Hand-over after the visit to the driver-assistance plant

Their automation team builds and maintains its own calibration cells, and will equip 40 a year across the group. Each cell needs a six-axis electric motion platform (a Stewart platform) to move a rack of cameras and radars during calibration.

**Load and motion**
- 200 kg, centre of mass 300 mm above the top. At rest it may sit 150 mm off centre; centred, it sees up to 0.5 g.
- From mid height, each alone: ±130 mm sideways both ways, ±12° roll and pitch, ±20° yaw.
- 400 mm of heave, at 120 mm/s or more.

**Fitting in**
- Parked, the top is at most 1,150 mm above the floor, because racks are loaded by hand.
- Payload apart, everything stays inside a 1.5 m circle at all times; the fence stands there.
- 275 kg at most, for the mezzanine hoist.
- Two people move it across the hall. For work it is bolted down with M16 floor anchors.
- Existing rack frames use M6 screws: nine equally spaced on a 545 mm circle, nine in line with them on 625 mm, and three on 595 mm, midway between neighbours.

**Supply and control**
- Single-phase 230 V, 2.9 kW, on a 25 A circuit. Dry hall, IP20.
- A host PC sends poses over Ethernet. Stop and reset buttons are on the operator's desk.
- After a stop or power cut the load must stay up. A control fault must not make the top collapse. Stop function to EN ISO 13849-1, PL d.

**Upkeep and cost**
- Their fitters want to change a leg with hand tools within two hours.
- Build cost aim: €18,000 each.

## Design

## What 200 kg asks of one leg

Rack, top plate and upper joints make about 227 kg. Parked and centred, a leg carries 227 × 9.81 / (6 × cos 21.9°) = 400 N. My estimates for the worst poses, still to be tested, are 850 N at rest, 1,400 N with the rack 150 mm off centre and 2,650 N at 0.5 g. The structure has to take more: the 5,880 N that a leg can produce at its drive's torque limit.

## Keeping the top below 1,150 mm

| Option | At the brief's limits | Verdict |
|---|---|---|
| Six cranks | about 200 mm of arm for 400 mm heave: 1,400 N × 0.2 m = 280 N m each | large gearboxes |
| Legs with the motor in line | about 1,026 mm pin to pin, top at 1,219 mm | too high |
| Legs with the motor folded alongside | 846 mm pin to pin, top at 1,028 mm | chosen |

The motor stands on the outer side of the barrel, away from the cabinet in the middle. A belt joins the two at the foot.

## Joint circles, and a top that can fold

Lower joints lie on a 1,050 mm circle, in pairs 184 mm apart. Upper joints lie on 556 mm, in pairs 190 mm apart, turned 60°. The belt cases reach at most 525 + √(110² + 36²) = 641 mm from the centre. A 1,300 mm joint circle would put them at 766 mm, through the fence.

Heave of 400 mm needs 380 mm of stroke; I take 450. Legs run far apart could fold the top, and the stroke cannot be shortened enough to prevent it. A safety controller separate from the control card therefore reads six safe encoders. It stops everything when the legs of an upper pair differ by 155 mm, or those of a lower pair by 80.

The top tilts about a point 600 mm under its joints. By my estimate this keeps every rod at least 7° off its swivel axes, clear of gimbal lock. The price is a sideways swing of 600 × sin 15° = 155 mm at full tilt.

For tilt alone the control card has a second mode: at mid height and up to 12° it turns the top about its joints' centre, without that swing. The legs of a lower pair have their upper joints 357 mm apart, so they then differ by up to 357 × sin 12° × cos 17° = 71 mm, within the 80 allowed.

## From a 400 W motor to 2.45 kN

A 3:1 planetary gearbox, 24:30 belt pulleys and a 16 × 10 ball screw move the rod 2.667 mm per motor turn. That gives 133 mm/s at 3,000 rpm, and 1.27 × 2π / 0.002667 × 0.82 = 2,450 N rated. Without the gearbox it would be 817 N, less than the worst pose needs at rest.

| In one leg | Needs | Has |
|---|---|---|
| Motor | 1.37 N m at 2,650 N | 1.27 rated, 3.05 at the drive's limit |
| Gearbox | 3.05 × 3 = 9.1 N m | 18 N m |
| Brake | 1,400 N | 1.5 × 2π / 0.002667 = 3,534 N |
| Screw, 473 mm free, 13 mm core assumed | 5,880 N | buckles at 13 kN, taken as pinned |
| Rod, at its tapped end | 5,880 N / 207 mm² | 28 MPa in C45 |
| Eye stem, leg at 30° | 2,940 N × 37 mm / 785 mm³ + 5,092 N / 314 mm² | 155 MPa in 42CrMo4, nominal; the notch at its sharp shoulder and fatigue have to be worked out |
| Screw and swivel bearings | 5,880 N peak; on the swivel pair also 2,940 N × 49 mm = 144 N m | ratings to be confirmed with the supplier |

A jack screw sets 200 N in each belt span. The gearbox shaft then carries 400 N against 500 N allowed at its middle, but the belt runs 5.5 mm further out, where the supplier must confirm the load. At the torque limit the belt pulls 479 N, more than the 400 N in both spans together, so the slack span goes loose. The drives' limit must therefore come down from 2.4 to under 2 times rated torque, which still gives about 4,900 N; tooth jump must then be tested.

## Six freedoms per leg, with little play

Spherical rod ends are simple, but usually tilt only some 15°; these legs lean up to 30°. I use an eye on a preloaded bearing pair, with one 18 mm pin through a clevis; the pin's bush keeps 0.04 mm of play. A key stops the rod turning with the nut, so the upper clevis turns in the rod end on needle bearings, between preloaded thrust bearings.

## Pieces at 40 platforms a year

The cost aim rules out casting tools and ground screws. It favours a C7 screw, one joint build used twelve times (480 a year) and an extruded barrel, of which 150 m a year carries its die.

| Pieces | Material | Process and what it asks |
|---|---|---|
| Base plate | S235 | plasma cut, rim and seats milled; plain through taps |
| Top plate | 6061-T6 | plasma cut, milled; blind taps from both faces, apart in plan |
| Seats, covers, glands | C45 | turned; bearing bores in one chucking |
| Eyes, pins, clevises | 42CrMo4 | turned, then milled |
| Belt case, case plate, caps | 6061-T6 | milled; bearing seat and spigot in one set-up |
| Barrel | 6063-T6 | extruded with bore stock, honed to 56 mm |
| Piston | 6061-T6 | turned, milled, hard anodised |
| Rod | C45 | drawn tube, ground, chromed |
| Bush; bumpers | phosphor bronze; NBR | turned; cut from sheet |
| Cabinet hood | DC01, 1.5 mm | cut, bent, welded, powder coated |
| Mounting plate; posts | 5052-H32; 6061-T6 | laser cut; sawn hexagon |
| Lid | acrylic | laser cut, pockets milled |

Aluminium for the top is a mass decision: steel of the same size weighs 51 kg instead of 18, and takes the platform to about 278 kg.

Motors with brakes and safe encoders, gearboxes, belts, screws, bearings, drives, safety units and casters are bought.

## Wiring between moving legs

The cabinet stands inside the ring of legs. Each leg has a motor lead, an encoder lead and two limit-switch leads; nothing runs to the top, and there are no hoses. Spare cable lies in tied coils on the base. The leads enter through notches open at the bottom, so the hood lifts off them. In the cabinet, everything at mains voltage stands on the mounting plate and is wired in the open.

A stop ramps the drives down. After 0.2 s a two-channel relay removes torque and the brakes' 24 V. The drives' logic stays powered, so positions remain readable.

## Building it, and changing a leg

1. Build and run each leg on the bench.
2. Fit the lower joints, mounting plate and units to the base; wire them.
3. Pin the legs at the bottom and hold them in a fixture. Lower the hood between them.
4. Lower the top with its joints, and pin each rod.

To change a leg, support the top, unplug the leads at the motor and drive, and push out two pins. Then zero the new leg.

## Check against the brief

| Target | Verdict |
|---|---|
| 200 kg, 0.5 g | to be tested; 0.5 g exceeds rated thrust, so only in short peaks |
| ±130 mm, ±12°, ±20° | sideways and yaw met: 150 mm, 25°; tilt reaches 15°, but also swings the top sideways, by 125 mm at 12°; combined moves share this travel. Tilt alone, up to 12° and at mid height only, uses the control card's second mode; this brings rods within about 5° of their swivel axes, which must be tested |
| Heave 400 mm, 120 mm/s | met: 472 mm between the bumpers, 466 between the limit switches; 137 mm/s at full height, where it is slowest |
| Top at 1,150 mm | met: 1,028 mm on casters; longer legs for the screw brakes may raise it by 122 mm at most |
| 1.5 m circle | met: cases within 641 mm of the centre, motor leads about 670; only the mains, host and button cables leave the circle |
| 275 kg | to be tested: the pieces add up to about 245 kg, which leaves 30 for the screws' brakes and encoders and for longer legs; weigh the first one |
| Moved by two, M16 anchors | anchor holes met: six of 17.5 mm; the anchors' pull at 0.5 g has to be worked out. Rolling to be tested. Casters allow trials at 0.1 g only, and come off for work |
| Rack screw pattern | met: M6 taps, nine on 545 mm, nine in line on 625 mm, three midway on 595 mm |
| 230 V, 2.9 kW, 25 A | met on paper: the drives take 6 × 3.4 = 20.4 A at rated power, their control supply 1 A and the 24 V supply at most the 2 A of its fuse, 23.4 A in all. That leaves 1.6 A for the screws' brakes; a service socket could add 10 A, so there is none. With 1,400 N on every leg the motors give 6 × 1,400 × 0.133 / 0.82 = 1,360 W, under half of the 2.9 kW. The breaker stands the drives' peaks of up to 10 A each: at 0.5 g a leg is at full speed after 0.133 / 4.9 = 0.03 s, and a C25 breaker carries 60 A for at least a second |
| IP20 | to be tested |
| Ethernet host, desk buttons | met: a socket for each |
| Load stays up | missed: the motor's brake has 2.5 times the estimated load, but holds it through the belt, so a broken belt lets that leg drop. Each ball screw needs a spring-applied brake of its own; its torque, its 24 V supply and its room, which may lengthen the leg, have to be worked out |
| No collapse on a fault; PL d | missed: it depends on the stroke monitor, whose encoders sit on the motors and miss a belt that jumps or breaks. It must also read an encoder on each screw, and when screw and motor disagree, cut the torque of all legs and close all brakes. The encoder's type, place and wiring have to be worked out, and PL d is then to be calculated and validated |
| Leg change in two hours | to be tested |
| €18,000 | not costed: all pieces must be priced before release; served by the C7 screw, common joints and extruded barrel |

Other weak spots: belt cases of a pair come within an estimated 20 mm of each other, a gap to be computed over all poses, and the belt has no reserve at peak torque until the drives' limit is lowered.

The model below doesn't have the screws' brakes and encoders yet. I won't release it before it does.

design.py (build123d, millimetres) builds the pieces and their assembly, and ends with product, the parts list, where each made piece names the folder of its shop programs. Its other words: bodies: what moves as one, the first standing still; joins: how the copies of a body hold; joints: a tree, each at 0 in the pose drawn; stops: copies that meet at the end of a range; loops: pins that close a linkage; couples: gears, screws, belts and cables; cables: drawn only; order: each copy with the way it comes from, and how far; show: about six seconds of the product at work; carries: the load of its use; yearly: how many are made in a year; spec: the ratings, loads, sizes and flows of such a product; drives: what moves each axis; tools: tool points with their payload. Part 1 of 3:

FILE: design.py
"""Six-axis electric motion platform: six folded ball-screw cylinders between a round base and a round top."""
import math

from build123d import *


# ---------------------------------------------------------------- screws and holes
PITCH = {3: 0.5, 4: 0.7, 5: 0.8, 6: 1}
CLEAR = {3: 3.4, 4: 4.5, 5: 5.5, 6: 6.6}
COUNTERBORE = {3: (6, 3.2), 4: (8, 4.5), 5: (9.5, 5.5), 6: (11, 6.5)}  # diameter, depth
CAP_HEAD = {3: (5.5, 2.5), 4: (7, 3), 5: (8.5, 4), 6: (10, 5)}  # ISO 4762: head, key
RUN_OUT = 3  # pitches that a blind hole is drilled past its thread
LEAD_IN, EDGE = 0.5, 1  # chamfers on fits, and on edges that hands meet
CLINCH_HOLE, CLINCH_D, CLINCH_H = 4.2, 6.3, 1.5  # self-clinching nuts M3

# ---------------------------------------------------------------- base, top and the twelve joint centres
CASTER_H, CASTER_R, CASTER_HOLES, CASTER_PLATE_T = 82, 527, 58, 5
WHEEL_X, WHEEL_Z, WHEEL_D, WHEEL_W = 50, 28, 50, 24
BASE_D, BASE_T = 1140, 15.88
BASE_OPENING = 400  # takes the screw heads under the mounting plate, so that the base lies flat on the floor
DECK = CASTER_H + BASE_T
ANCHOR_R, ANCHOR_HALF, ANCHOR_D, ANCHOR_BORE, ANCHOR_DEPTH = 502, 129, 17.5, 32, 7  # for M16 anchors
TOP_D, TOP_T = 660, 19.05
PAYLOAD_CIRCLES = ((545, 9, 30), (625, 9, 30), (595, 3, 90))  # M6 holes that the payload is screwed to: diameter, count, first angle
PAYLOAD_THREAD = 12
FOOT_R, FOOT_HALF = 525, 92  # circle of the lower joints, half the gap in a pair
HEAD_R, HEAD_HALF = 278, 95  # the same for the upper joints
HEAD_PAIRS = (270, 30, 150)
FOOT_PAIRS = (210, 330, 90)
LEG_L = 846  # pin to pin, retracted
STROKE = 450  # what the barrel has room for
SHIFT, TILT, YAW = 150, 15, 25  # the top's travel along or about one axis, each way
TILT_DROP = 600  # the top tilts about a point this far under its joints, which keeps the rods off their swivels' axes
HEAD_GAP, FOOT_GAP = 155, 80  # the stroke monitor trips when the legs of an upper or a lower pair differ by this much

# ---------------------------------------------------------------- end joint, from the plate's face toward the pin
PIVOT_H = 63
SEAT_D, SEAT_H, SEAT_COVER_H, SEAT_SCREWS = 74, 22, 10, 58
SPIGOT_D, SPIGOT_H, SEAT_POCKET, SEAT_THROAT = 46, 3, 10, 36
SEAT_THREAD = 11
SWIVEL_BORE, SWIVEL_D, SWIVEL_W, SWIVEL_Z = 20, 42, 12, 2  # a matched pair of 7004 B bearings back to back, H7 seat and k5 stem
SWIVEL_NUT_D, SWIVEL_NUT_H = 32, 9.5  # KMK 4
SWIVEL_TOP = SWIVEL_Z + 2 * SWIVEL_W
SHIM_BORE, SHIM_T = 30, 0.5  # picked to suit, so that the cover nips the outer rings
EYE_D, EYE_R, EYE_T, EYE_FLATS, EYE_SHOULDER = 34, 18, 21, 34, 26
EYE_END = SWIVEL_Z - SWIVEL_NUT_H - 1
PIN_HOLE, PIN_HEAD_D, PIN_HEAD_T, PIN_THREAD, PIN_END = 18, 22, 4, 16, 10
PIN_D = PIN_HOLE - 0.02  # pushes out by hand when a leg is changed; its nut clamps it in the cheeks
PIN_FLATS = 19  # hold the pin while its nut is turned
BUSH_D, BUSH_L, BUSH_PRESS, BUSH_PLAY = 22, 22, 0.04, 0.04  # ISO 2795
CLEVIS_SLOT, FORK_LEAD = BUSH_L + 0.3, 1.5  # the bush stays free when the pin's nut draws the cheeks in
CLEVIS_D, CLEVIS_FLATS, CLEVIS_TIP, CLEVIS_THROAT, CLEVIS_FLAT_L = 46, 41, 17, 22, 20
CLEVIS_BACK, CLEVIS_TAPER = 36, 20  # upper: pin to back face; lower: the cheeks' flank angle
FLANGE_D, FLANGE_T, FLANGE_SCREWS, FLANGE_PILOT, PILOT_H, PILOT_SEAT = 70, 10, 58, 30, 2, 2.5
SLIP = 0.06  # play of a pilot

# ---------------------------------------------------------------- cylinder: z from the lower pin, +x toward the motor
CASE_Z, CASE_H, CASE_BACK, CASE_FRONT, CASE_W, CASE_R = 50, 54, -37, 110, 72, 2
MOTOR_X = 75
CASE_FLOOR, CASE_THREAD, POCKET_W = 18, 12, 54  # the belt's room is a slot from axis to axis
CASE_L, CASE_MID = CASE_FRONT - CASE_BACK, (CASE_FRONT + CASE_BACK) / 2
CASE_SCREW_OUT, CASE_SCREW_Y, CASE_SCREW_SINK = 12, 30, 8
DOWEL_D, DOWEL_L, DOWEL_FIT = 4, 12, 0.02  # tight in the case, free in the plate
DOWEL_DRILL, DOWEL_DRILL_DEPTH = 3.8, 8
CASE_SCREWS = [(x, y) for x in (-CASE_SCREW_OUT, MOTOR_X + CASE_SCREW_OUT) for y in (-CASE_SCREW_Y, CASE_SCREW_Y)]
CASE_DOWELS = [(CASE_BACK + 4.5, 0), (MOTOR_X / 2, (CASE_W + POCKET_W) / 4)]
PLATE_Z, PLATE_T = CASE_Z + CASE_H, 12
PLATE_SLOT, PLATE_RELIEF = 3, 3  # the gearbox's travel; the belt's room goes on into the plate
PLATE_SINK = PLATE_RELIEF + 6  # the screw heads lie above that room
REAR_Z, REAR_H, REAR_SPIGOT, REAR_PILOT = PLATE_Z + PLATE_T, 29, 12, 40
BARREL_Z, BARREL_L, BARREL_W, BARREL_R = REAR_Z + REAR_H, 631, 70, 6
BORE, BORE_PLAY, BORE_LEAD, TIE, TIE_THREAD = 56, 0.15, 0.8, 52, 20  # the bore is honed H9
CAP_SEAT_D, CAP_SEAT_L, BORE_RAMP = 57, 13, 2  # bored H8 for the caps' spigots; the ramp leads the wear rings in
RIB_AT, RIB_W, RIB_DEPTH = 22, 1.6, 1  # fine lines on all four faces
GROOVE_AT, GROOVE_D, GROOVE_MOUTH, GROOVE_DEPTH = 10, 4.2, 2.6, 2.9  # sensor grooves on three faces
SWITCH_L, SWITCH_LEAD = 22, 3  # limit switches slide in their grooves, and are set to trip this far ahead of the bumpers
GREASE_Z, GREASE_SINK, GREASE_THREAD = 330, 1.5, 5  # the barrel breathes through its plug; the screw lies bare behind it when the rod is out
KEY_W, KEY_H, KEY_SEAT, KEY_END = 7.938, 6.35, 29, 8
KEY_TAIL, KEY_NOSE = 20, 2  # the key lies in the gaps of both wear rings all through the stroke
KEY_PITCH, KEY_COUNT, KEY_FIRST = 23.5, 25, 19
KEY_L = KEY_TAIL + (KEY_COUNT - 1) * KEY_PITCH + KEY_END
KEY_SCREWS = [BARREL_L - KEY_FIRST - i * KEY_PITCH for i in range(KEY_COUNT)]
FRONT_Z, FRONT_H, FRONT_BOSS_D, FRONT_BOSS_H = BARREL_Z + BARREL_L, 20, 46, 2
FRONT_SPIGOT, GUIDE_D, GUIDE_L, WIPER_D, WIPER_H, FRONT_THROAT = 10, 38, 23, 40, 6, 33
GUIDE_PRESS, GUIDE_PLAY = 0.05, 0.13
BUMPER_T, REAR_BUMPER, FRONT_BUMPER = 8, (54, 20), (44, 33)  # outside, bore
BUMPER_NOTCH = 11  # clears the heads of the ball nut's screws

# ---------------------------------------------------------------- screw, piston and rod
SCREW_D, LEAD, JOURNAL_D, PULLEY_SEAT, TIP_D = 16, 10, 12, 10, 10
THRUST_D, THRUST_W, THRUST_Z, THRUST_THROAT = 32, 10, 6, 26  # a matched pair of 7201 B bearings back to back, H7 seat in the rear cap and k5 journal
THRUST_TOP = THRUST_Z + 2 * THRUST_W
JOURNAL_FILLET = 0.5
SCREW_NUT_D, SCREW_NUT_H = 22, 8
GLAND_THREAD, GLAND_H, GLAND_NOSE, GLAND_PINS, FINE = 36, 14, 7, 29.5, 1.5
GLAND_DEPTH, GLAND_CORE_DEPTH = 9.5, 13  # of the thread in the rear cap
GLAND_BORE, GLAND_PIN_D, GLAND_PIN_DEPTH = 25, 3, 4
NUT_Z = BARREL_Z + REAR_SPIGOT + BUMPER_T
NUT_D, NUT_L, NUT_FLANGE_D, NUT_FLATS, NUT_FLANGE_T, NUT_SCREWS, NUT_THREAD = 28, 57, 48, 40, 10, 38, 12  # SFU1610
NUT_ANGLES = (45, 90, 135, 225, 270, 315)  # DIN 69051 flange, form B
PISTON_Z = NUT_Z + NUT_FLANGE_T
PISTON_L = FRONT_Z - FRONT_SPIGOT - BUMPER_T - STROKE - PISTON_Z
PISTON_D, PISTON_THROAT, PISTON_SOCKET, PISTON_PILOT = 55, 23, 40, 18
RING_W, RING_T, RING_LAND, RING_GAP = 15, 1.5, 6, 12
RING_SEAT = BORE - BORE_PLAY - 2 * RING_T
RINGS = (RING_LAND, PISTON_L - RING_LAND - RING_W)
KEYWAY_W, KEYWAY_FLOOR = 8.05, 22.2
MAGNET_D, MAGNET_T, MAGNET_HOLE, MAGNET_Z = 10, 3, 10.1, 66
ROD_D, ROD_BORE = 31.5, 22.23
ROD_Z = PISTON_Z + PISTON_L - PISTON_SOCKET
ROD_THREAD, ROD_THREAD_L = 30, 21
NECK = 9  # from the rod to the clevis
ROD_TOP = LEG_L - CLEVIS_BACK - NECK
ROD_L = ROD_TOP - ROD_Z
TIP_Z, TIP_GUIDE_L, TIP_GUIDE_D = ROD_Z + STROKE + 7, 15, 21.9

# ---------------------------------------------------------------- twist joint in the rod end, z from the rod's top
# The clevis turns on two needle bearings, between two needle thrust bearings that the stem's nut preloads: the leg has no end play.
END_THREAD, END_L, END_D, END_FLATS, END_THROAT = 27, 24.5, 34, 32, 10.5
END_COLLAR = NECK - 0.5  # its rim and the clevis make a gap seal
STEM_D, STEM_THREAD, STEM_END = 15, 10, 23
NEEDLE_D, NEEDLE_W, NEEDLE_PRESS, NEEDLE_PLAY = 21, 12, 0.02, 0.03  # HK 1512, N6 seat and h5 stem
PUSH_D, PULL_D, CAGE_T, THIN_WASHER, THICK_WASHER = 28, 24, 2, 1, 2.75  # AXK 1528 and AXK 1024
AXIAL_T = THIN_WASHER + CAGE_T + THICK_WASHER
PUSH_Z, PUSH_SEAT = NECK - AXIAL_T, PUSH_D + 0.4
NEEDLE_Z = PUSH_Z - LEAD_IN - 2 * NEEDLE_W
STEM_L = AXIAL_T + 2 * NEEDLE_W

# ---------------------------------------------------------------- belt, gearbox and motor
GEAR_Z, GEAR_D, GEAR_ROUND, GEAR_L, GEAR_RATIO = REAR_Z, 59, 58, 80, 3
GEAR_FLANGE_W, GEAR_FLANGE_T, GEAR_SEAMS, GEAR_PLUG_Z = 62, 10, (22, 44), 16
GEAR_PILOT, GEAR_PILOT_H, GEAR_SCREWS, SHAFT_D, SHAFT_L, SHAFT_COLLAR = 50, 3, 70, 14, 35, 5  # PLF60 output face
GEAR_SLOT_W = GEAR_PILOT + 0.2
GEAR_CARRIER, GEAR_SPLIT = 26, 40  # where the carrier begins, and where it meets the sun
WASHER_D, WASHER_BORE, WASHER_T, WASHER_SEAT = 10, 5.3, 1, 10.5  # ISO 7089 M5, under the screws in the slots
JACK_Z, JACK_THREAD, JACK_FLATS, JACK_HEAD = 6.5, 13, 8, 3.5  # an M5 bolt in the rear cap is backed out against the gearbox, and tensions the belt
SPANNER_ROOM = 11  # round that bolt's axis, for the jaws of an 8 mm open spanner
WELL_W, WELL_DEPTH = MOTOR_X - (GEAR_FLANGE_W + BARREL_W) / 2, SPANNER_ROOM - JACK_Z  # they dip into the plate between rear cap and gearbox
WELL_X, WELL_L = (BARREL_W + WELL_W) / 2, 2 * SPANNER_ROOM + WELL_W
SHAFT_END, DRIVE_HUB = GEAR_Z - SHAFT_L, GEAR_Z - SHAFT_COLLAR
DRIVE_TEETH, SCREW_TEETH, BELT_PITCH, BELT_W, BELT_T, CORD_LINE = 24, 30, 5, 25, 1.7, 0.57  # HTD 5M
PULLEY_Z, PULLEY_W, PULLEY_FLANGE_T = SHAFT_END - 1, BELT_W + 1, 1.5  # the belt runs over the shafts, close under their bearings
BELT_Z = PULLEY_Z + (PULLEY_W - BELT_W) / 2
SCREW_HUB = REAR_Z + THRUST_Z - SCREW_NUT_H  # the screw's pulley bears on the face of the locknut
JOURNAL_Z = SCREW_HUB + JOURNAL_FILLET
SCREW_KEY, SCREW_KEY_L, SCREW_KEY_Z = 3, 22, 95  # DIN 6885
END_WASHER_D, END_WASHER_T, END_TAP = 20, 3, 12  # draw each pulley against its shoulder
MOTOR_Z, MOTOR_W, MOTOR_BODY, MOTOR_L, MOTOR_FLANGE_T = GEAR_Z + GEAR_L, 60, 94, 131, 8
MOTOR_PILOT, MOTOR_SCREWS, MOTOR_SHAFT_L = 50, 70, 30  # 60 mm servo flange
MOTOR_SEAM, MOTOR_COVER, COVER_SCREWS, COVER_FOOT = 55, 55, 53, 6
RATING_PLATE = (20, 40)
ROTOR_D, ROTOR_L = 32, 52
POWER_PLUG_Z, ENCODER_PLUG_Z, PLUG_OUT = 60, 100, 4
MOTOR_NM, MOTOR_RPM, EFFICIENCY = 1.27, 3000, 0.82
TORQUE_LIMIT = 2.4  # set in the drives, in rated torques

# ---------------------------------------------------------------- motor leads
TIE_W, TIE_T, LEAD_TIE_Z, LEAD_OUT = 3.6, 1, MOTOR_Z - 4.5, MOTOR_W / 2 + 3.4
COILS = ((378, 8), (398, -145))  # spare cable of even and odd legs: out along their pair, and across
COIL_TURNS, COIL_R, COIL_LANE, COIL_W, COIL_H = 3, 68, 9, 18, 30
BUNDLE_AT = (276, -8)  # where the leads of a pair are tied together

# ---------------------------------------------------------------- cabinet: x along a wall, y inward, z from the deck
SHEET, BEND_R, SEAM = 1.52, 1.52, 0.1
APOTHEM, WALL_H, SHOULDER, SHOULDER_ANGLE = 222, 217, 58, 45
WALL_FOOT, FOOT_RELIEF = 12, 1.2
TAN30 = math.tan(math.radians(30))
WALL_HALF = (APOTHEM - SHEET) * TAN30 - SEAM
SLOPE = math.radians(SHOULDER_ANGLE)
ROOF_Z = WALL_H + SHOULDER * math.tan(SLOPE) - SHEET * math.cos(SLOPE)
ROOF_APOTHEM = APOTHEM - SHOULDER - SHEET * math.sin(SLOPE)
FRONT_WALL, PLAIN_WALLS = 30, (150, 270)
LOUVRE_L, LOUVRE_W, LOUVRE_H = 68, 14, 5
LOUVRES = [(77 * i, 95 + 29 * j) for i in (-1, 0, 1) for j in (-1, 0, 1)]
ENTRY_D, ENTRY_Z, LIP = 32, 29, 1.5  # open below, so that the hood lifts off the leads
ENTRY_LEADS = {"motor": (6.5, 4.5, -5), "encoder": (5.5, 4.5, 2), "lower limit": (2.4, 2, 8.5), "upper limit": (2.4, 5.5, 8.5)}  # of each leg: diameter, across, up
WINDOW_W, WINDOW_H, WINDOW_R, WINDOW_Z = 216, 132, 3, 101
PANEL_LAP, PANEL_GAP, PANEL_DEPTH, CHEEK_TIP = 7, 0.5, 45, 14  # the panel stands on the mounting plate, free behind the window
PANEL_HALF, PANEL_TOP = WINDOW_W / 2 + PANEL_LAP, WINDOW_Z + WINDOW_H / 2 + PANEL_LAP
HOOD_LIFT, HOOD_SHIFT = 12, 28  # the hood comes off: up over the mounting plate and its screws, forward off the breaker, then up
MODULE, MODULE_NOSE, MODULE_BACK, MODULE_Z = 18, 45, 50, 125  # DIN 43880
MODULES_X, MODULES_W, BREAKER_PROUD = 16, 5.5 * MODULE, 4
RAIL_SCREWS, RAIL_H = 156, 7.5  # EN 60715 35 mm rail
STANDOFF_HOLE, STANDOFF_L, RAIL_SPACER_L = 7.1, 8, 50
INLET_AT, INLET_D = (-85, 128), 24
INLET_OUT, INLET_IN, PLUG_DROP, PLUG_REACH = 14, 16, 34, 46
PORT_AT, PORT_D, STOP_AT, STOP_D = (-12, 61), 22, (42, 61), 16
STUD_AT, STUD_D, STUD_L, STUD_NUT_H = (-80, 157), 4, 16, 3.2
HOST_AT, HOST_W, HOST_SCREWS = (78, 66), 16, 28  # RJ45 coupler
HOST_IN, STOP_IN = 24, 14  # behind the panel
OPENING_D, LID_D, LID_T, LID_SCREWS, LID_COUNT, LID_HOLE = 258, 288, 5, 272, 5, 5.5
SLEEVE_D, SLEEVE_L, SLEEVE_FLANGE_D, SLEEVE_FLANGE_T = 4.5, LID_T + 0.1, 8, 0.8  # the lid's screws clamp these, and not the acrylic
LID_POCKET_D, LID_POCKET_DEPTH = 11, 3  # the lid covers the heads of the hood's screws
HOOD_STUD_AT = (-137, 0)  # the hood's earth, at the opening's edge
HANDLE_R, HANDLE_HOLES, HANDLE_H = 153, 96, 34
DUCT_W, DUCT_H, DUCT_DEPTH = 229, 96, 20  # covers the rear wall's louvres, so that the fan draws only room air
FAN_Z, FAN_W, FAN_T, FAN_HOLES, FAN_OPENING = 95, 80, 25, 71.5, 76

# ---------------------------------------------------------------- on the mounting plate: x toward the connection wall
TRAY_APOTHEM, TRAY_T = APOTHEM - WALL_FOOT - 1.5, 6.35  # its edge locates the walls' feet
POST_FLATS, POST_L, POST_THREAD = 11.112, ROOF_Z - TRAY_T, 12  # four M5 screws hold the hood's roof down on these posts
POST_R, POST_ANGLES = 135, (36, 137, -137, -36)
TRAY_SCREW_CIRCLE = 420
PANEL_SCREW_X = 201  # the panel's foot has two screws of its own here, and lies under two of the plate's
LUG_T = 3
DRIVE_X, DRIVE_PITCH, DRIVE_L, DRIVE_W, DRIVE_H, DRIVE_HOLES = 15, 50, 150, 40, 150, 161
DRIVES = [(DRIVE_X, DRIVE_PITCH * (i - 2.5)) for i in range(6)]
SUPPLY_AT, SUPPLY_HOLES = (12, -170), 110
FILTER_AT, FILTER_HOLES, FILTER_L, FILTER_W = (145, 66), 97, 85, 55
TERMINAL_AT, TERMINAL_HOLES = (145, -62), 84
CONTACTOR_AT, CONTACTOR_HOLES = (0, 174), 68
RELAY_AT, RELAY_HOLES, RELAY_ANGLE = (-110, 141), 110, 30
MONITOR_AT = (RELAY_AT[0], -RELAY_AT[1])  # in the same housing as the relay
SUPPLY_H, FILTER_H, TERMINAL_H, CONTACTOR_H, RELAY_H = 97, 45, 50, 82, 115
CARD_AT, CARD_W, CARD_L, CARD_T, CARD_HOLES, SPACER_H = (-120, 0), 76, 140, 1.6, (66, 130), 10
EARTH_AT, BASE_EARTH_AT, STRAP_AT = (122, -132), (160, -134), (-82, -100)
LUGS = [*[(centre, DRIVE_HOLES, 0) for centre in DRIVES], (SUPPLY_AT, SUPPLY_HOLES, 0), (FILTER_AT, FILTER_HOLES, 90), (TERMINAL_AT, TERMINAL_HOLES, 90),
        (CONTACTOR_AT, CONTACTOR_HOLES, 0), (RELAY_AT, RELAY_HOLES, RELAY_ANGLE), (MONITOR_AT, RELAY_HOLES, -RELAY_ANGLE)]  # centre, span, angle
TRAY_M3 = [(CARD_AT[0] + i * CARD_HOLES[0] / 2, CARD_AT[1] + j * CARD_HOLES[1] / 2) for i in (-1, 1) for j in (-1, 0, 1)]
CARD_PLUG_X, CARD_PORT_X = 22, -8
CARD_PLUGS = {**{name: (CARD_PLUG_X, y) for name, y in (("supply", -36), ("drives", -16), ("stop", 8), ("contactor", 27), ("fan", 42))},
              "bus": (CARD_PORT_X, -CARD_L / 2), "host": (CARD_PORT_X, CARD_L / 2)}

UP = (Align.CENTER, Align.CENTER, Align.MIN)
DOWN = (Align.CENTER, Align.CENTER, Align.MAX)
FLIP = Rot(180, 0, 0)


# ---------------------------------------------------------------- patterns
def polar(r, degrees):
    return r * math.cos(math.radians(degrees)), r * math.sin(math.radians(degrees))


def circle_of(d, count=4, start=45, centre=(0, 0)):
    return [(centre[0] + x, centre[1] + y) for x, y in (polar(d / 2, start + 360 * i / count) for i in range(count))]


def square_of(side, centre=(0, 0)):
    return [(centre[0] + i * side / 2, centre[1] + j * side / 2) for i, j in ((1, 1), (-1, 1), (-1, -1), (1, -1))]


def at(points, z):
    return [(x, y, z) for x, y in points]


def under(points, z):
    return [Pos(x, y, z) * FLIP for x, y in points]


def spun(points, degrees):
    return [tuple(Vector(x, y).rotate(Axis.Z, degrees))[:2] for x, y in points]


FOOT_ANGLES = [pair + side * (60 - math.degrees(math.asin(FOOT_HALF / FOOT_R))) for pair in HEAD_PAIRS for side in (-1, 1)]
HEAD_ANGLES = [pair + side * math.degrees(math.asin(HEAD_HALF / HEAD_R)) for pair in HEAD_PAIRS for side in (-1, 1)]
FEET = [polar(FOOT_R, a) for a in FOOT_ANGLES]
HEADS = [polar(HEAD_R, a) for a in HEAD_ANGLES]
LEAN = math.degrees(math.asin(math.dist(FEET[0], HEADS[0]) / LEG_L))
HEADINGS = [math.degrees(math.atan2(f[1] - h[1], f[0] - h[0])) for f, h in zip(FEET, HEADS)]  # the way each motor faces
TOP_Z = DECK + 2 * PIVOT_H + LEG_L * math.cos(math.radians(LEAN))
FOOT_SCREWS = [p for c, a in zip(FEET, FOOT_ANGLES) for p in circle_of(SEAT_SCREWS, 4, a + 45, c)]
HEAD_SCREWS = [p for c, a in zip(HEADS, HEAD_ANGLES) for p in circle_of(SEAT_SCREWS, 4, a + 45, c)]
PAYLOAD_HOLES = [p for circle in PAYLOAD_CIRCLES for p in circle_of(*circle)]
ANCHORS = [p for a in HEAD_PAIRS for p in spun([(math.sqrt(ANCHOR_R**2 - ANCHOR_HALF**2), s * ANCHOR_HALF) for s in (-1, 1)], a)]
CASTER_SCREWS = [p for a in FOOT_PAIRS for p in spun(square_of(CASTER_HOLES, (CASTER_R, 0)), a)]
TRAY_SCREWS = circle_of(TRAY_SCREW_CIRCLE, 6, 30)
TRAY_M4 = [p for centre, span, angle in LUGS for p in circle_of(span, 2, angle, centre)]
LID_HOLES = circle_of(LID_SCREWS, LID_COUNT, 0)
POSTS = [polar(POST_R, a) for a in POST_ANGLES]
PANEL_BOLTS = [TRAY_SCREWS[0], TRAY_SCREWS[-1]]
PANEL_SCREWS = [(PANEL_SCREW_X, y) for _, y in PANEL_BOLTS]
TRAY_TAPS = [*TRAY_M4, *PANEL_SCREWS, EARTH_AT, STRAP_AT]
TENSION_SCREWS = circle_of(GEAR_SCREWS, centre=(MOTOR_X, 0))
NUT_HOLES = [polar(NUT_SCREWS / 2, a) for a in NUT_ANGLES]


# ---------------------------------------------------------------- shared features
def half_section(*points):
    """The half section of a round piece, from (diameter, z) corners."""
    with BuildSketch(Plane.XZ) as section:
        Polygon(*[(d / 2, z) for d, z in points], align=None)
    return section.sketch


def tapped(d, depth):
    """A blind metric thread under each current location, with its drilled run-out."""
    Hole(d / 2, depth)
    Hole((d - PITCH[d]) / 2, depth + RUN_OUT * PITCH[d])


def sunk(d, depth=None):
    """A through hole with a counterbore for a cap screw under each current location."""
    CounterBoreHole(CLEAR[d] / 2, COUNTERBORE[d][0] / 2, depth or COUNTERBORE[d][1])


def lead_in(d, size=LEAD_IN):
    """Chamfers the mouth of a bore under each current location."""
    Cone(d / 2 - size, d / 2 + size, 2 * size, align=DOWN, mode=Mode.SUBTRACT)


def both_sides(width, z=0):
    """The two ends of a hole along y."""
    return [Plane((0, s * width / 2, z), z_dir=(0, s, 0)) for s in (-1, 1)]


def ring(outside, bore, height):
    with BuildPart() as part:
        Cylinder(outside / 2, height, align=UP)
        Hole(bore / 2)
    return part.part


# ================================================================ base and top
def make_base_plate():
    with BuildPart() as part:
        Cylinder(BASE_D / 2, BASE_T, align=UP)
        chamfer(part.edges().sort_by(Axis.Z)[-1], EDGE)
        Hole(BASE_OPENING / 2)
        with Locations(*at(ANCHORS, BASE_T)):
            CounterBoreHole(ANCHOR_D / 2, ANCHOR_BORE / 2, ANCHOR_DEPTH)
        with Locations(*at(FEET, BASE_T)):
            Hole(SPIGOT_D / 2, SEAT_POCKET)  # locates the seat
            lead_in(SPIGOT_D)
        with Locations(*FOOT_SCREWS, *CASTER_SCREWS):
            Hole(6 / 2)
        with Locations(*spun(TRAY_SCREWS, FRONT_WALL)):
            Hole(5 / 2)
        with Locations(*spun([BASE_EARTH_AT], FRONT_WALL)):
            Hole(4 / 2)  # earth screw
    return part.part


def make_top_plate():
    with BuildPart() as part:
        Cylinder(TOP_D / 2, TOP_T, align=UP)
        chamfer(part.edges().filter_by(GeomType.CIRCLE), EDGE)
        with Locations(*under(HEADS, 0)):
            Hole(SPIGOT_D / 2, SEAT_POCKET)  # locates the seat
            lead_in(SPIGOT_D)
        with Locations(*under(HEAD_SCREWS, 0)):
            tapped(6, SEAT_THREAD)
        with Locations(*at(PAYLOAD_HOLES, TOP_T)):
            tapped(6, PAYLOAD_THREAD)
    return part.part


# ================================================================ end joints: a clevis pinned to an eye that swivels in a seat
SEAT_OUTSIDE = [(SPIGOT_D - SLIP - 1, -SPIGOT_H), (SPIGOT_D - SLIP, LEAD_IN - SPIGOT_H), (SPIGOT_D - SLIP, 0), (SEAT_D - 1, 0), (SEAT_D, 0.5),
                (SEAT_D, SEAT_H - 0.2), (SEAT_D - 0.4, SEAT_H)]
SEAT_INSIDE = [(SWIVEL_D + 1, SEAT_H), (SWIVEL_D, SEAT_H - LEAD_IN), (SWIVEL_D, SWIVEL_Z), (SEAT_THROAT, SWIVEL_Z), (SEAT_THROAT, -SPIGOT_H)]


def make_joint_seat():
    with BuildPart() as part:
        revolve(half_section(*SEAT_OUTSIDE, *SEAT_INSIDE), Axis.Z)
        with Locations(*circle_of(SEAT_SCREWS)):
            Hole(CLEAR[6] / 2)
    return part.part


COVER_OUTSIDE = [(SEAT_D - 0.4, 0), (SEAT_D, 0.2), (SEAT_D, SEAT_COVER_H - 1), (SEAT_D - 2, SEAT_COVER_H)]
COVER_RECESS = SWIVEL_TOP + SHIM_T - SEAT_H
COVER_INSIDE = [(EYE_D + 0.6, SEAT_COVER_H), (EYE_D + 0.6, COVER_RECESS), (SWIVEL_D + 0.1, COVER_RECESS), (SWIVEL_D + 0.1, LEAD_IN), (SWIVEL_D + 1.1, 0)]


def make_seat_cover():
    with BuildPart() as part:
        revolve(half_section(*COVER_OUTSIDE, *COVER_INSIDE), Axis.Z)
        with Locations(*at(circle_of(SEAT_SCREWS), SEAT_COVER_H)):
            sunk(6)
    return part.part


EYE_STEM = [(SWIVEL_BORE - 1.6, EYE_END), (SWIVEL_BORE, EYE_END + 0.8), (SWIVEL_BORE, SWIVEL_TOP), (EYE_SHOULDER, SWIVEL_TOP), (EYE_SHOULDER, SWIVEL_TOP + 1),
            (EYE_D, SWIVEL_TOP + 1)]
EYE_RELIEF = (SWIVEL_BORE - 1.6, SWIVEL_Z + 0.5, 2)  # diameter, from, width


def make_swivel_eye():
    with BuildPart() as part:
        revolve(half_section((0, EYE_END), *EYE_STEM, (EYE_D, PIVOT_H + EYE_R), (0, PIVOT_H + EYE_R)), Axis.Z)
        revolve(groove(*EYE_RELIEF), Axis.Z, mode=Mode.SUBTRACT)  # ends the M20x1 thread
        with Locations(*[(0, s * (EYE_T + EYE_D) / 2, EYE_FLATS) for s in (-1, 1)]):
            Box(2 * EYE_D, EYE_D, PIVOT_H, align=UP, mode=Mode.SUBTRACT)
        with BuildSketch(Plane.XZ):
            with Locations((0, PIVOT_H)):
                Rectangle(2 * EYE_D, 2 * EYE_R, align=(Align.CENTER, Align.MIN))
                Circle(EYE_R, mode=Mode.SUBTRACT)
                Circle(BUSH_D / 2)
        extrude(amount=EYE_D, both=True, mode=Mode.SUBTRACT)
        with Locations(*both_sides(EYE_T, PIVOT_H)):
            lead_in(BUSH_D)
        with BuildSketch(Plane.XY.offset(PIVOT_H)):  # leads the eye into its fork
            Polygon((2 * EDGE - EYE_R, EYE_T / 2 + EDGE), (-EDGE - EYE_R, EYE_T / 2 + EDGE), (-EDGE - EYE_R, EYE_T / 2 - 2 * EDGE), align=None)
            mirror(about=Plane.XZ)
        revolve(axis=Axis((0, 0, PIVOT_H), (0, 1, 0)), revolution_arc=180, mode=Mode.SUBTRACT)
    return part.part


def groove(d, z, width, reach=8):
    """The half section of a groove that goes down to diameter d (up to it, with a negative reach)."""
    return half_section((d, z), (d + reach, z), (d + reach, z + width), (d, z + width))


PIN_SHOULDER = CLEVIS_FLATS - 0.5
PIN_OUTSIDE = [(PIN_HEAD_D - 1.6, -PIN_HEAD_T), (PIN_HEAD_D, 0.8 - PIN_HEAD_T), (PIN_HEAD_D, 0), (PIN_D, 0), (PIN_D, PIN_SHOULDER - LEAD_IN),
               (PIN_D - 1, PIN_SHOULDER), (PIN_THREAD, PIN_SHOULDER), (PIN_THREAD, CLEVIS_FLATS + PIN_END - 1), (PIN_THREAD - 2, CLEVIS_FLATS + PIN_END)]
PIN_RELIEF = (PIN_THREAD - 2.2, PIN_SHOULDER, 2.5)


def make_joint_pin():
    with BuildPart() as part:
        revolve(half_section((0, -PIN_HEAD_T), *PIN_OUTSIDE, (0, CLEVIS_FLATS + PIN_END)), Axis.Z)
        revolve(groove(*PIN_RELIEF), Axis.Z, mode=Mode.SUBTRACT)  # ends the M16x1.5 thread
        Box(2 * PIN_HEAD_D, PIN_FLATS, 4 * CLEVIS_FLATS, mode=Mode.INTERSECT)
    return part.part


def fork_cuts(way):
    """Slot, mouth and flats of a clevis, seen along x; its cheeks point along z times way."""
    with BuildSketch(Plane.YZ) as cuts:
        with Locations((0, way * (CLEVIS_D / 2 - CLEVIS_THROAT))):
            Rectangle(CLEVIS_SLOT, CLEVIS_D)
        with Locations(*[(s * CLEVIS_SLOT / 2, way * CLEVIS_TIP) for s in (-1, 1)]):
            RegularPolygon(FORK_LEAD, 4)
        with Locations(*[(s * (CLEVIS_FLATS / 2 + 5), way * (CLEVIS_D / 2 - CLEVIS_FLAT_L)) for s in (-1, 1)]):
            Rectangle(10, CLEVIS_D)
    return cuts.sketch


LOWER_CLEVIS_BODY = [(CLEVIS_D, -CLEVIS_TIP), (CLEVIS_D, CASE_Z - FLANGE_T), (FLANGE_D - 1, CASE_Z - FLANGE_T), (FLANGE_D, CASE_Z - FLANGE_T + 0.5)]
LOWER_CLEVIS_FLANGE = [(FLANGE_D, CASE_Z - 0.5), (FLANGE_D - 1, CASE_Z), (FLANGE_PILOT - SLIP, CASE_Z), (FLANGE_PILOT - SLIP, CASE_Z + PILOT_H - LEAD_IN),
                       (FLANGE_PILOT - SLIP - 1, CASE_Z + PILOT_H)]
CHEEK_R = CLEVIS_TIP - 0.5
CHEEK_START = polar(CHEEK_R, -CLEVIS_TAPER)  # (x, z): where the flank leaves the round end
CHEEK_END = (CLEVIS_D / 2, CHEEK_START[1] + (CLEVIS_D / 2 - CHEEK_START[0]) / math.tan(math.radians(CLEVIS_TAPER)))


def make_lower_clevis():
    with BuildPart() as part:
        revolve(half_section((0, -CLEVIS_TIP), *LOWER_CLEVIS_BODY, *LOWER_CLEVIS_FLANGE, (0, CASE_Z + PILOT_H)), Axis.Z)
        extrude(fork_cuts(-1), amount=CLEVIS_D, both=True, mode=Mode.SUBTRACT)
        (x0, z0), (x1, z1) = CHEEK_START, CHEEK_END
        with BuildSketch(Plane.XZ):
            with BuildLine():
                ThreePointArc((-x0, z0), (0, -CHEEK_R), (x0, z0))
                Polyline((x0, z0), (x1, z1), (x1, -CLEVIS_D), (-x1, -CLEVIS_D), (-x1, z1), (-x0, z0))
            make_face()
            Circle(PIN_HOLE / 2)
        extrude(amount=CLEVIS_D, both=True, mode=Mode.SUBTRACT)
        with Locations(*both_sides(CLEVIS_FLATS)):
            lead_in(PIN_HOLE)
        with Locations(*circle_of(FLANGE_SCREWS)):
            Hole(CLEAR[6] / 2)
    return part.part


STEM_Z = -CLEVIS_BACK - STEM_L
UPPER_CLEVIS_STEM = [(STEM_THREAD - 2, STEM_Z - STEM_END), (STEM_THREAD, STEM_Z - STEM_END + 1), (STEM_THREAD, STEM_Z), (STEM_D - 1, STEM_Z), (STEM_D, STEM_Z + LEAD_IN),
                     (STEM_D, -CLEVIS_BACK), (CLEVIS_D - 2, -CLEVIS_BACK), (CLEVIS_D, 1 - CLEVIS_BACK)]
UPPER_CLEVIS_BODY = [(CLEVIS_D, CLEVIS_TIP - 3), (CLEVIS_D - 6, CLEVIS_TIP)]
STEM_WASHER_Z = ROD_TOP - END_L - AXIAL_T  # in the leg
STEM_THREAD_END = STEM_WASHER_Z - LEG_L + THICK_WASHER  # the thread runs out in the washer


def make_upper_clevis():
    with BuildPart() as part:
        revolve(half_section((0, STEM_Z - STEM_END), *UPPER_CLEVIS_STEM, *UPPER_CLEVIS_BODY, (0, CLEVIS_TIP)), Axis.Z)
        extrude(fork_cuts(1), amount=CLEVIS_D, both=True, mode=Mode.SUBTRACT)
        with Locations(Plane.XZ):
            Hole(PIN_HOLE / 2)
        with Locations(*both_sides(CLEVIS_FLATS)):
            lead_in(PIN_HOLE)
    return part.part


# ================================================================ cylinder housing
def make_belt_case():
    with BuildPart() as part:
        with BuildSketch():
            with Locations((CASE_MID, 0)):
                RectangleRounded(CASE_L, CASE_W, CASE_R)
        extrude(amount=CASE_H)
        with BuildSketch(Plane.XY.offset(CASE_FLOOR)):
            SlotCenterPoint((MOTOR_X / 2, 0), (MOTOR_X, 0), POCKET_W)
        extrude(amount=CASE_H, mode=Mode.SUBTRACT)
        Hole(FLANGE_PILOT / 2, PILOT_SEAT)
        with Locations(*under(circle_of(FLANGE_SCREWS), 0)):
            tapped(6, CASE_THREAD)
        with Locations(*under(CASE_SCREWS, 0)):
            sunk(5, CASE_SCREW_SINK)
        with Locations(*at(CASE_DOWELS, CASE_H)):
            Hole((DOWEL_D - DOWEL_FIT) / 2, DOWEL_L / 2)
            Hole(DOWEL_DRILL / 2, DOWEL_DRILL_DEPTH)
    return part.part


def make_case_plate():
    with BuildPart() as part:
        with BuildSketch():
            with Locations((CASE_MID, 0)):
                RectangleRounded(CASE_L, CASE_W, CASE_R)
            Circle(REAR_PILOT / 2, mode=Mode.SUBTRACT)
            with Locations((MOTOR_X, 0)):
                SlotCenterToCenter(PLATE_SLOT, GEAR_SLOT_W, mode=Mode.SUBTRACT)  # guides the gearbox's pilot
            with Locations(*TENSION_SCREWS):
                SlotCenterToCenter(PLATE_SLOT, CLEAR[5], mode=Mode.SUBTRACT)  # the belt is tensioned in these
        extrude(amount=PLATE_T)
        with BuildSketch():
            SlotCenterPoint((MOTOR_X / 2, 0), (MOTOR_X, 0), POCKET_W)
        extrude(amount=PLATE_RELIEF, mode=Mode.SUBTRACT)
        with BuildSketch():
            with Locations(*TENSION_SCREWS):
                SlotCenterToCenter(PLATE_SLOT, WASHER_SEAT)
        extrude(amount=PLATE_SINK, mode=Mode.SUBTRACT)
        with BuildSketch(Plane.XY.offset(PLATE_T)):  # the spanner's well under the jack screw
            with Locations((WELL_X, 0)):
                SlotOverall(WELL_L, WELL_W, rotation=90)
        extrude(amount=-WELL_DEPTH, mode=Mode.SUBTRACT)
        with Locations(*under(square_of(TIE), 0)):
            sunk(6, PLATE_SINK)
        with Locations(*CASE_SCREWS):
            Hole(5 / 2)
        with Locations(*CASE_DOWELS):
            Hole((DOWEL_D + DOWEL_FIT) / 2)
    return part.part


CAP_SPIGOT_D = CAP_SEAT_D - SLIP
REAR_TOP = REAR_H + REAR_SPIGOT


def make_rear_cap():
    with BuildPart() as part:
        with BuildSketch():
            RectangleRounded(BARREL_W, BARREL_W, BARREL_R)
        extrude(amount=REAR_H)
        Cylinder(CAP_SPIGOT_D / 2, REAR_TOP, align=UP)
        Cylinder((REAR_PILOT - SLIP) / 2, PILOT_H, align=DOWN)
        chamfer([part.edges().sort_by(Axis.Z)[i] for i in (0, -1)], LEAD_IN)
        Hole(THRUST_THROAT / 2)
        with Locations((0, 0, REAR_TOP)):  # bearing seat and the gland's M36x1.5 thread
            Hole(THRUST_D / 2, REAR_TOP - THRUST_Z)
            Hole((GLAND_THREAD - FINE) / 2, GLAND_CORE_DEPTH)
            Hole(GLAND_THREAD / 2, GLAND_DEPTH)
        with Locations(*square_of(TIE)):
            Hole(CLEAR[6] / 2)
        with Locations(Plane((BARREL_W / 2, 0, JACK_Z), z_dir=(1, 0, 0))):
            tapped(5, JACK_THREAD)
    return part.part


GLAND_OUTSIDE = [(THRUST_D - 1.2, 0), (THRUST_D - 0.2, LEAD_IN), (THRUST_D - 0.2, GLAND_NOSE), (GLAND_THREAD - 2, GLAND_NOSE), (GLAND_THREAD, GLAND_NOSE + 1),
                 (GLAND_THREAD, GLAND_H - 1), (GLAND_THREAD - 2, GLAND_H)]


def make_bearing_gland():
    with BuildPart() as part:
        revolve(half_section(*GLAND_OUTSIDE, (GLAND_BORE, GLAND_H), (GLAND_BORE, 0)), Axis.Z)
        with Locations(*at(circle_of(GLAND_PINS, 2, 0), GLAND_H)):
            Hole(GLAND_PIN_D / 2, GLAND_PIN_DEPTH)  # for a pin spanner
    return part.part


def barrel_section(bore=BORE):
    with BuildSketch() as section:
        RectangleRounded(BARREL_W, BARREL_W, BARREL_R)
        Circle(bore / 2, mode=Mode.SUBTRACT)
        Rectangle(KEY_SEAT, KEY_W + 0.2, align=(Align.MIN, Align.CENTER), mode=Mode.SUBTRACT)
        with Locations(*square_of(TIE)):
            Circle((6 - PITCH[6]) / 2, mode=Mode.SUBTRACT)
        with PolarLocations(BARREL_W / 2, 4):
            with Locations((0, -RIB_AT), (0, RIB_AT)):
                Rectangle(2 * RIB_DEPTH, RIB_W, mode=Mode.SUBTRACT)
        with PolarLocations(BARREL_W / 2 - GROOVE_DEPTH, 3, 90, 270):
            with Locations((0, -GROOVE_AT), (0, GROOVE_AT)):
                Circle(GROOVE_D / 2, mode=Mode.SUBTRACT)
                Rectangle(2 * GROOVE_DEPTH, GROOVE_MOUTH, align=(Align.MIN, Align.CENTER), mode=Mode.SUBTRACT)
    return section.sketch


BARREL_MOUTH = [(CAP_SEAT_D + 2 * BORE_LEAD, 0), (CAP_SEAT_D, BORE_LEAD), (CAP_SEAT_D, CAP_SEAT_L), (BORE, CAP_SEAT_L + BORE_RAMP)]


def make_barrel():
    with BuildPart() as part:
        extrude(barrel_section(), amount=BARREL_L)
        mouth = revolve(half_section((0, 0), *BARREL_MOUTH, (0, CAP_SEAT_L + BORE_RAMP)), Axis.Z, mode=Mode.SUBTRACT)
        mirror(mouth, Plane.XY.offset(BARREL_L / 2), mode=Mode.SUBTRACT)
        with Locations(*at(square_of(TIE), 0), *at(square_of(TIE), BARREL_L)):
            Hole(6 / 2, TIE_THREAD)
        with Locations(*[Plane((BARREL_W / 2, 0, z), z_dir=(1, 0, 0)) for z in KEY_SCREWS]):
            CounterBoreHole(CLEAR[3] / 2, COUNTERBORE[3][0] / 2, COUNTERBORE[3][1], BARREL_W / 2)
        with Locations(Plane((-BARREL_W / 2, 0, GREASE_Z), z_dir=(-1, 0, 0))):
            CounterBoreHole(GREASE_THREAD / 2, COUNTERBORE[GREASE_THREAD][0] / 2, GREASE_SINK, BARREL_W / 4)
    return part.part


KEY_HOLES = [KEY_TAIL + i * KEY_PITCH for i in range(KEY_COUNT)]


def make_guide_key():
    with BuildPart() as part:
        Box(KEY_H, KEY_W, KEY_L, align=UP)
        chamfer(part.edges().group_by(Axis.Z)[0].filter_by(Axis.X), KEY_NOSE)  # finds the piston's keyway
        with Locations(*[Plane((0, 0, z), z_dir=(1, 0, 0)) for z in KEY_HOLES]):
            Hole(3 / 2)
    return part.part


FRONT_TOP = FRONT_H + FRONT_BOSS_H


def make_front_cap():
    with BuildPart() as part:
        with BuildSketch():
            RectangleRounded(BARREL_W, BARREL_W, BARREL_R)
        extrude(amount=FRONT_H)
        chamfer(part.edges().group_by(Axis.Z)[-1], EDGE)
        Cylinder(FRONT_BOSS_D / 2, FRONT_TOP, align=UP)
        Cylinder(CAP_SPIGOT_D / 2, FRONT_SPIGOT, align=DOWN)
        chamfer([part.edges().sort_by(Axis.Z)[i] for i in (0, -1)], LEAD_IN)
        Hole(FRONT_THROAT / 2)
        with Locations((0, 0, -FRONT_SPIGOT)):
            Hole(GUIDE_D / 2, GUIDE_L)
        with Locations((0, 0, FRONT_TOP)):
            Hole(WIPER_D / 2, WIPER_H)
        with Locations(*at(square_of(TIE), FRONT_H)):
            sunk(6)
    return part.part


GUIDE_FIT, GUIDE_BORE = GUIDE_D + GUIDE_PRESS, ROD_D + GUIDE_PLAY
GUIDE_OUTSIDE = [(GUIDE_FIT - 1, 0), (GUIDE_FIT, LEAD_IN), (GUIDE_FIT, GUIDE_L - LEAD_IN), (GUIDE_FIT - 1, GUIDE_L)]
GUIDE_INSIDE = [(GUIDE_BORE + 1, GUIDE_L), (GUIDE_BORE, GUIDE_L - LEAD_IN), (GUIDE_BORE, LEAD_IN), (GUIDE_BORE + 1, 0)]


def make_rod_bush():
    with BuildPart() as part:
        revolve(half_section(*GUIDE_OUTSIDE, *GUIDE_INSIDE), Axis.Z)
    return part.part


def make_rear_bumper():
    outside, bore = REAR_BUMPER
    with BuildPart() as part:
        with BuildSketch():
            Circle(outside / 2)
            Circle(bore / 2, mode=Mode.SUBTRACT)
            for angle, hole in zip(NUT_ANGLES, NUT_HOLES):
                SlotCenterPoint(polar(outside / 2, angle), hole, BUMPER_NOTCH, mode=Mode.SUBTRACT)
        extrude(amount=BUMPER_T)
    return part.part


def make_front_bumper():
    return ring(*FRONT_BUMPER, BUMPER_T)


# ================================================================ piston and rod
PISTON_OUTSIDE = [(PISTON_D - 2, 0), (PISTON_D, 1), (PISTON_D, PISTON_L - 1), (PISTON_D - 2, PISTON_L)]
NUT_SEAT_D, NUT_SEAT_L = NUT_D + 0.03, NUT_L - NUT_FLANGE_T + 1
ROD_SEAT_D, ROD_SEAT_Z = ROD_D + SLIP, PISTON_L - PISTON_SOCKET
PISTON_INSIDE = [(ROD_SEAT_D + 1, PISTON_L), (ROD_SEAT_D, PISTON_L - LEAD_IN), (ROD_SEAT_D, PISTON_L - PISTON_PILOT - 2), (ROD_THREAD, PISTON_L - PISTON_PILOT - 2),
                 (ROD_THREAD, ROD_SEAT_Z), (PISTON_THROAT, ROD_SEAT_Z), (PISTON_THROAT, NUT_SEAT_L), (NUT_SEAT_D, NUT_SEAT_L), (NUT_SEAT_D, LEAD_IN), (NUT_SEAT_D + 1, 0)]
PISTON_RELIEF = (ROD_THREAD + 0.5, ROD_SEAT_Z, 4)
MAGNET_FLOOR = PISTON_D / 2 - MAGNET_T - 0.5

def make_piston():
    with BuildPart() as part:
        revolve(half_section(*PISTON_OUTSIDE, *PISTON_INSIDE), Axis.Z)
        revolve(groove(*PISTON_RELIEF, reach=-2), Axis.Z, mode=Mode.SUBTRACT)
        for z in RINGS:
            revolve(groove(RING_SEAT, z, RING_W), Axis.Z, mode=Mode.SUBTRACT)
        with Locations((KEYWAY_FLOOR, 0)):
            Box(PISTON_D, KEYWAY_W, PISTON_L, align=(Align.MIN, Align.CENTER, Align.MIN), mode=Mode.SUBTRACT)
        with Locations(Plane((-MAGNET_FLOOR, 0, MAGNET_Z), z_dir=(-1, 0, 0))):
            Cylinder(MAGNET_HOLE / 2, 2 * MAGNET_T, align=UP, mode=Mode.SUBTRACT)
        with Locations(*under(NUT_HOLES, 0)):
            tapped(5, NUT_THREAD)
    return part.part


ROD_FOOT = [(ROD_THREAD - 2, 0), (ROD_THREAD, 1), (ROD_THREAD, ROD_THREAD_L + 3), (ROD_D - 1, ROD_THREAD_L + 3), (ROD_D, ROD_THREAD_L + 3.5)]
ROD_HEAD = [(ROD_D, ROD_L - LEAD_IN), (ROD_D - 1, ROD_L)]
ROD_RELIEF = (ROD_THREAD - 2.2, ROD_THREAD_L, 3)
ROD_TAP_L, ROD_CORE_L = END_L + 2, END_L + AXIAL_T + 2


def make_rod():
    with BuildPart() as part:
        revolve(half_section(*ROD_FOOT, *ROD_HEAD, (ROD_BORE, ROD_L), (ROD_BORE, 0)), Axis.Z)
        revolve(groove(*ROD_RELIEF), Axis.Z, mode=Mode.SUBTRACT)
        with Locations((0, 0, ROD_L)):  # M27x1.5 for the rod end
            Hole((END_THREAD - FINE) / 2, ROD_CORE_L)
            Hole(END_THREAD / 2, ROD_TAP_L)
    return part.part


END_OUTSIDE = [(END_THREAD - 2, -END_L), (END_THREAD, 1 - END_L), (END_THREAD, 0), (END_D, 0), (END_D, END_COLLAR - 0.5), (END_D - 1, END_COLLAR)]
NEEDLE_SEAT = NEEDLE_D - NEEDLE_PRESS
END_SOCKET = [(PUSH_SEAT + 0.6, END_COLLAR), (PUSH_SEAT, END_COLLAR - 0.3), (PUSH_SEAT, PUSH_Z), (NEEDLE_SEAT + 1, PUSH_Z), (NEEDLE_SEAT, PUSH_Z - LEAD_IN),
              (NEEDLE_SEAT, NEEDLE_Z)]
END_RELIEF = (END_THREAD - 2.2, -3, 3)


def make_rod_end():
    with BuildPart() as part:
        revolve(half_section(*END_OUTSIDE, *END_SOCKET, (END_THROAT, NEEDLE_Z), (END_THROAT, -END_L)), Axis.Z)
        revolve(groove(*END_RELIEF), Axis.Z, mode=Mode.SUBTRACT)
        Box(2 * END_D, END_FLATS, 4 * END_L, mode=Mode.INTERSECT)  # spanner flats
    return part.part


TIP_OUTSIDE = [(TIP_GUIDE_D - 2, 0), (TIP_GUIDE_D, 1), (TIP_GUIDE_D, TIP_GUIDE_L - 1), (TIP_GUIDE_D - 2, TIP_GUIDE_L)]
TIP_BORE = TIP_D + 0.1


def make_tip_guide():
    with BuildPart() as part:
        revolve(half_section(*TIP_OUTSIDE, (TIP_BORE, TIP_GUIDE_L), (TIP_BORE, 0)), Axis.Z)
    return part.part


# ================================================================ cabinet
INNER_CORNER = WALL_H - SHEET * math.tan(SLOPE / 2)
SHOULDER_L = SHOULDER / math.cos(SLOPE) - SHEET * math.tan(SLOPE / 2)  # along its inner face
SHOULDER_NARROWS = SHOULDER_L * math.cos(SLOPE) * TAN30
FOOT_FLAT = SHEET + BEND_R
FOOT_NARROWS = (WALL_FOOT - FOOT_FLAT) * TAN30


def wall_blank():
    """One side of the cabinet: foot, wall and sloping shoulder, mitred to its neighbours."""
    with BuildPart() as part:
        with BuildSketch(Plane.YZ) as side:
            Polygon((WALL_FOOT, 0), (WALL_FOOT, SHEET), (SHEET, SHEET), (SHEET, INNER_CORNER), (APOTHEM - ROOF_APOTHEM, ROOF_Z),
                    (SHOULDER, WALL_H + SHOULDER * math.tan(SLOPE)), (0, WALL_H), (0, 0), align=None)
            fillet(side.vertices().filter_by(lambda v: abs(v.X) < 0.01), BEND_R + SHEET)
            fillet(side.vertices().filter_by(lambda v: abs(v.X - SHEET) < 0.01 and min(abs(v.Y - SHEET), abs(v.Y - INNER_CORNER)) < 0.01), BEND_R)
        extrude(amount=WALL_HALF, both=True)
        with BuildSketch(Plane.XY.offset(FOOT_FLAT)):
            edge = WALL_HALF - FOOT_RELIEF
            Polygon((edge, -1), (WALL_HALF + 1, -1), (WALL_HALF + 1, WALL_FOOT), (edge - FOOT_NARROWS, WALL_FOOT), (edge, FOOT_FLAT), align=None)
            mirror(about=Plane.YZ)
        extrude(amount=FOOT_FLAT, dir=(0, 0, -1), mode=Mode.SUBTRACT)
        with BuildSketch(Plane((0, SHEET, INNER_CORNER), x_dir=(1, 0, 0), z_dir=(0, -math.sin(SLOPE), math.cos(SLOPE)))):
            Polygon((WALL_HALF, 0), (WALL_HALF + 1, 0), (WALL_HALF + 1, SHOULDER_L), (WALL_HALF - SHOULDER_NARROWS, SHOULDER_L), align=None)
            mirror(about=Plane.YZ)
        extrude(amount=2 * SHEET, both=True, mode=Mode.SUBTRACT)
    return part.part


def make_plain_wall():
    return wall_blank()


def louvre_hood():
    with BuildPart() as hood:
        with BuildSketch(Plane.YZ):
            Polygon((0, -LOUVRE_W / 2), (0, LOUVRE_W / 2), (-LOUVRE_H, -LOUVRE_W / 2), align=None)
        extrude(amount=LOUVRE_L / 2, both=True)
        with BuildSketch():
            Polygon((LOUVRE_L / 2, 0), (-LOUVRE_L / 2, 0), (LOUVRE_H - LOUVRE_L / 2, -LOUVRE_H), (LOUVRE_L / 2 - LOUVRE_H, -LOUVRE_H), align=None)
        extrude(amount=LOUVRE_W, both=True, mode=Mode.INTERSECT)
    return hood.part


def entry_outline(grown=0, bottom=0):
    """The notch for the leads, about the middle of its round end."""
    with BuildSketch() as outline:
        Circle(ENTRY_D / 2 + grown)
        Rectangle(ENTRY_D + 2 * grown, ENTRY_Z - bottom, align=(Align.CENTER, Align.MAX))
    return outline.sketch


def make_vent_wall():
    blank, hood, notch = wall_blank(), louvre_hood(), entry_outline()
    with BuildPart() as part:
        add(blank)
        with Locations(*[(x, 0, z) for x, z in LOUVRES]):
            add(hood)
        with Locations(*[(x, SHEET, z) for x, z in LOUVRES]):
            add(hood, mode=Mode.SUBTRACT)
        with BuildSketch(Plane.XZ.shift_origin((0, 0, ENTRY_Z))):
            add(notch)
        extrude(amount=WALL_FOOT, both=True, mode=Mode.SUBTRACT)
    return part.part


def make_connection_wall():
    """It has no foot, so that it passes the breaker when the hood is lifted."""
    blank = wall_blank()
    with BuildPart() as part:
        add(blank)
        split(bisect_by=Plane.XY.offset(FOOT_FLAT))
        Box(2 * WALL_HALF, SHEET, FOOT_FLAT, align=(Align.CENTER, Align.MIN, Align.MIN))
        with BuildSketch(Plane.XZ):
            with Locations((0, WINDOW_Z)):
                RectangleRounded(WINDOW_W, WINDOW_H, WINDOW_R)
        extrude(amount=2 * SHEET, both=True, mode=Mode.SUBTRACT)
    return part.part


RAIL_POSTS = [(MODULES_X + s * RAIL_SCREWS / 2, MODULE_Z) for s in (-1, 1)]
HOST_HOLES = [(HOST_AT[0], HOST_AT[1] + s * HOST_SCREWS / 2) for s in (-1, 1)]
PANEL_FLAT, PANEL_BOTTOM = PANEL_HALF - FOOT_FLAT, TRAY_T + FOOT_FLAT  # where its bends begin
PANEL_FACE = APOTHEM - SHEET - PANEL_GAP
PANEL_FOOT_HOLES = [(y, PANEL_FACE - x, d + 1) for places, d in ((PANEL_BOLTS, 5), (PANEL_SCREWS, 4)) for x, y in places]  # along, behind its face, diameter
PANEL_CHEEK = [(TRAY_T, FOOT_FLAT), (TRAY_T, PANEL_DEPTH), (PANEL_TOP, CHEEK_TIP), (PANEL_TOP, FOOT_FLAT)]  # height, behind its face


def panel_outline():
    """The panel's face, between its bends."""
    with BuildSketch() as outline:
        with Locations((0, PANEL_BOTTOM)):
            Rectangle(2 * PANEL_FLAT, PANEL_TOP - PANEL_BOTTOM, align=(Align.CENTER, Align.MIN))
        with Locations((MODULES_X + MODULE, MODULE_Z)):  # round the breaker, amid the rail, and the arrester beside it
            Rectangle(MODULES_W + 1, MODULE_NOSE + 1, mode=Mode.SUBTRACT)
        with Locations(HOST_AT):
            Rectangle(HOST_W + 0.4, HOST_W + 0.4, mode=Mode.SUBTRACT)
        for places, d in (([INLET_AT], INLET_D + 0.4), ([PORT_AT], PORT_D), ([STOP_AT], STOP_D + 0.4), ([STUD_AT], STUD_D), (HOST_HOLES, CLINCH_HOLE),
                          (RAIL_POSTS, STANDOFF_HOLE)):
            with Locations(*places):
                Circle(d / 2, mode=Mode.SUBTRACT)
    return outline.sketch


def make_connection_panel():
    """Its foot is screwed to the mounting plate."""
    with BuildPart() as part:
        extrude(panel_outline(), amount=SHEET)
        side, bottom = part.faces().sort_by(Axis.X)[-1], part.faces().sort_by(Axis.Y)[0]
        corner = revolve(side, Axis((PANEL_FLAT, 0, -BEND_R), (0, 1, 0)), 90)
        with BuildSketch(Plane.YZ.offset(PANEL_HALF)):
            Polygon(*[(height, SHEET - behind) for height, behind in PANEL_CHEEK], align=None)
        cheek = extrude(amount=SHEET, dir=(-1, 0, 0))
        mirror([corner, cheek], Plane.YZ)
        revolve(bottom, Axis((0, PANEL_BOTTOM, -BEND_R), (1, 0, 0)), 90)
        with BuildSketch(Plane.XZ.offset(-TRAY_T)):
            with Locations((0, -BEND_R)):
                Rectangle(2 * PANEL_FLAT, PANEL_DEPTH - FOOT_FLAT, align=(Align.CENTER, Align.MAX))
            for x, behind, d in PANEL_FOOT_HOLES:
                with Locations((x, SHEET - behind)):
                    Circle(d / 2, mode=Mode.SUBTRACT)
        extrude(amount=SHEET, dir=(0, 1, 0))
    return part.part
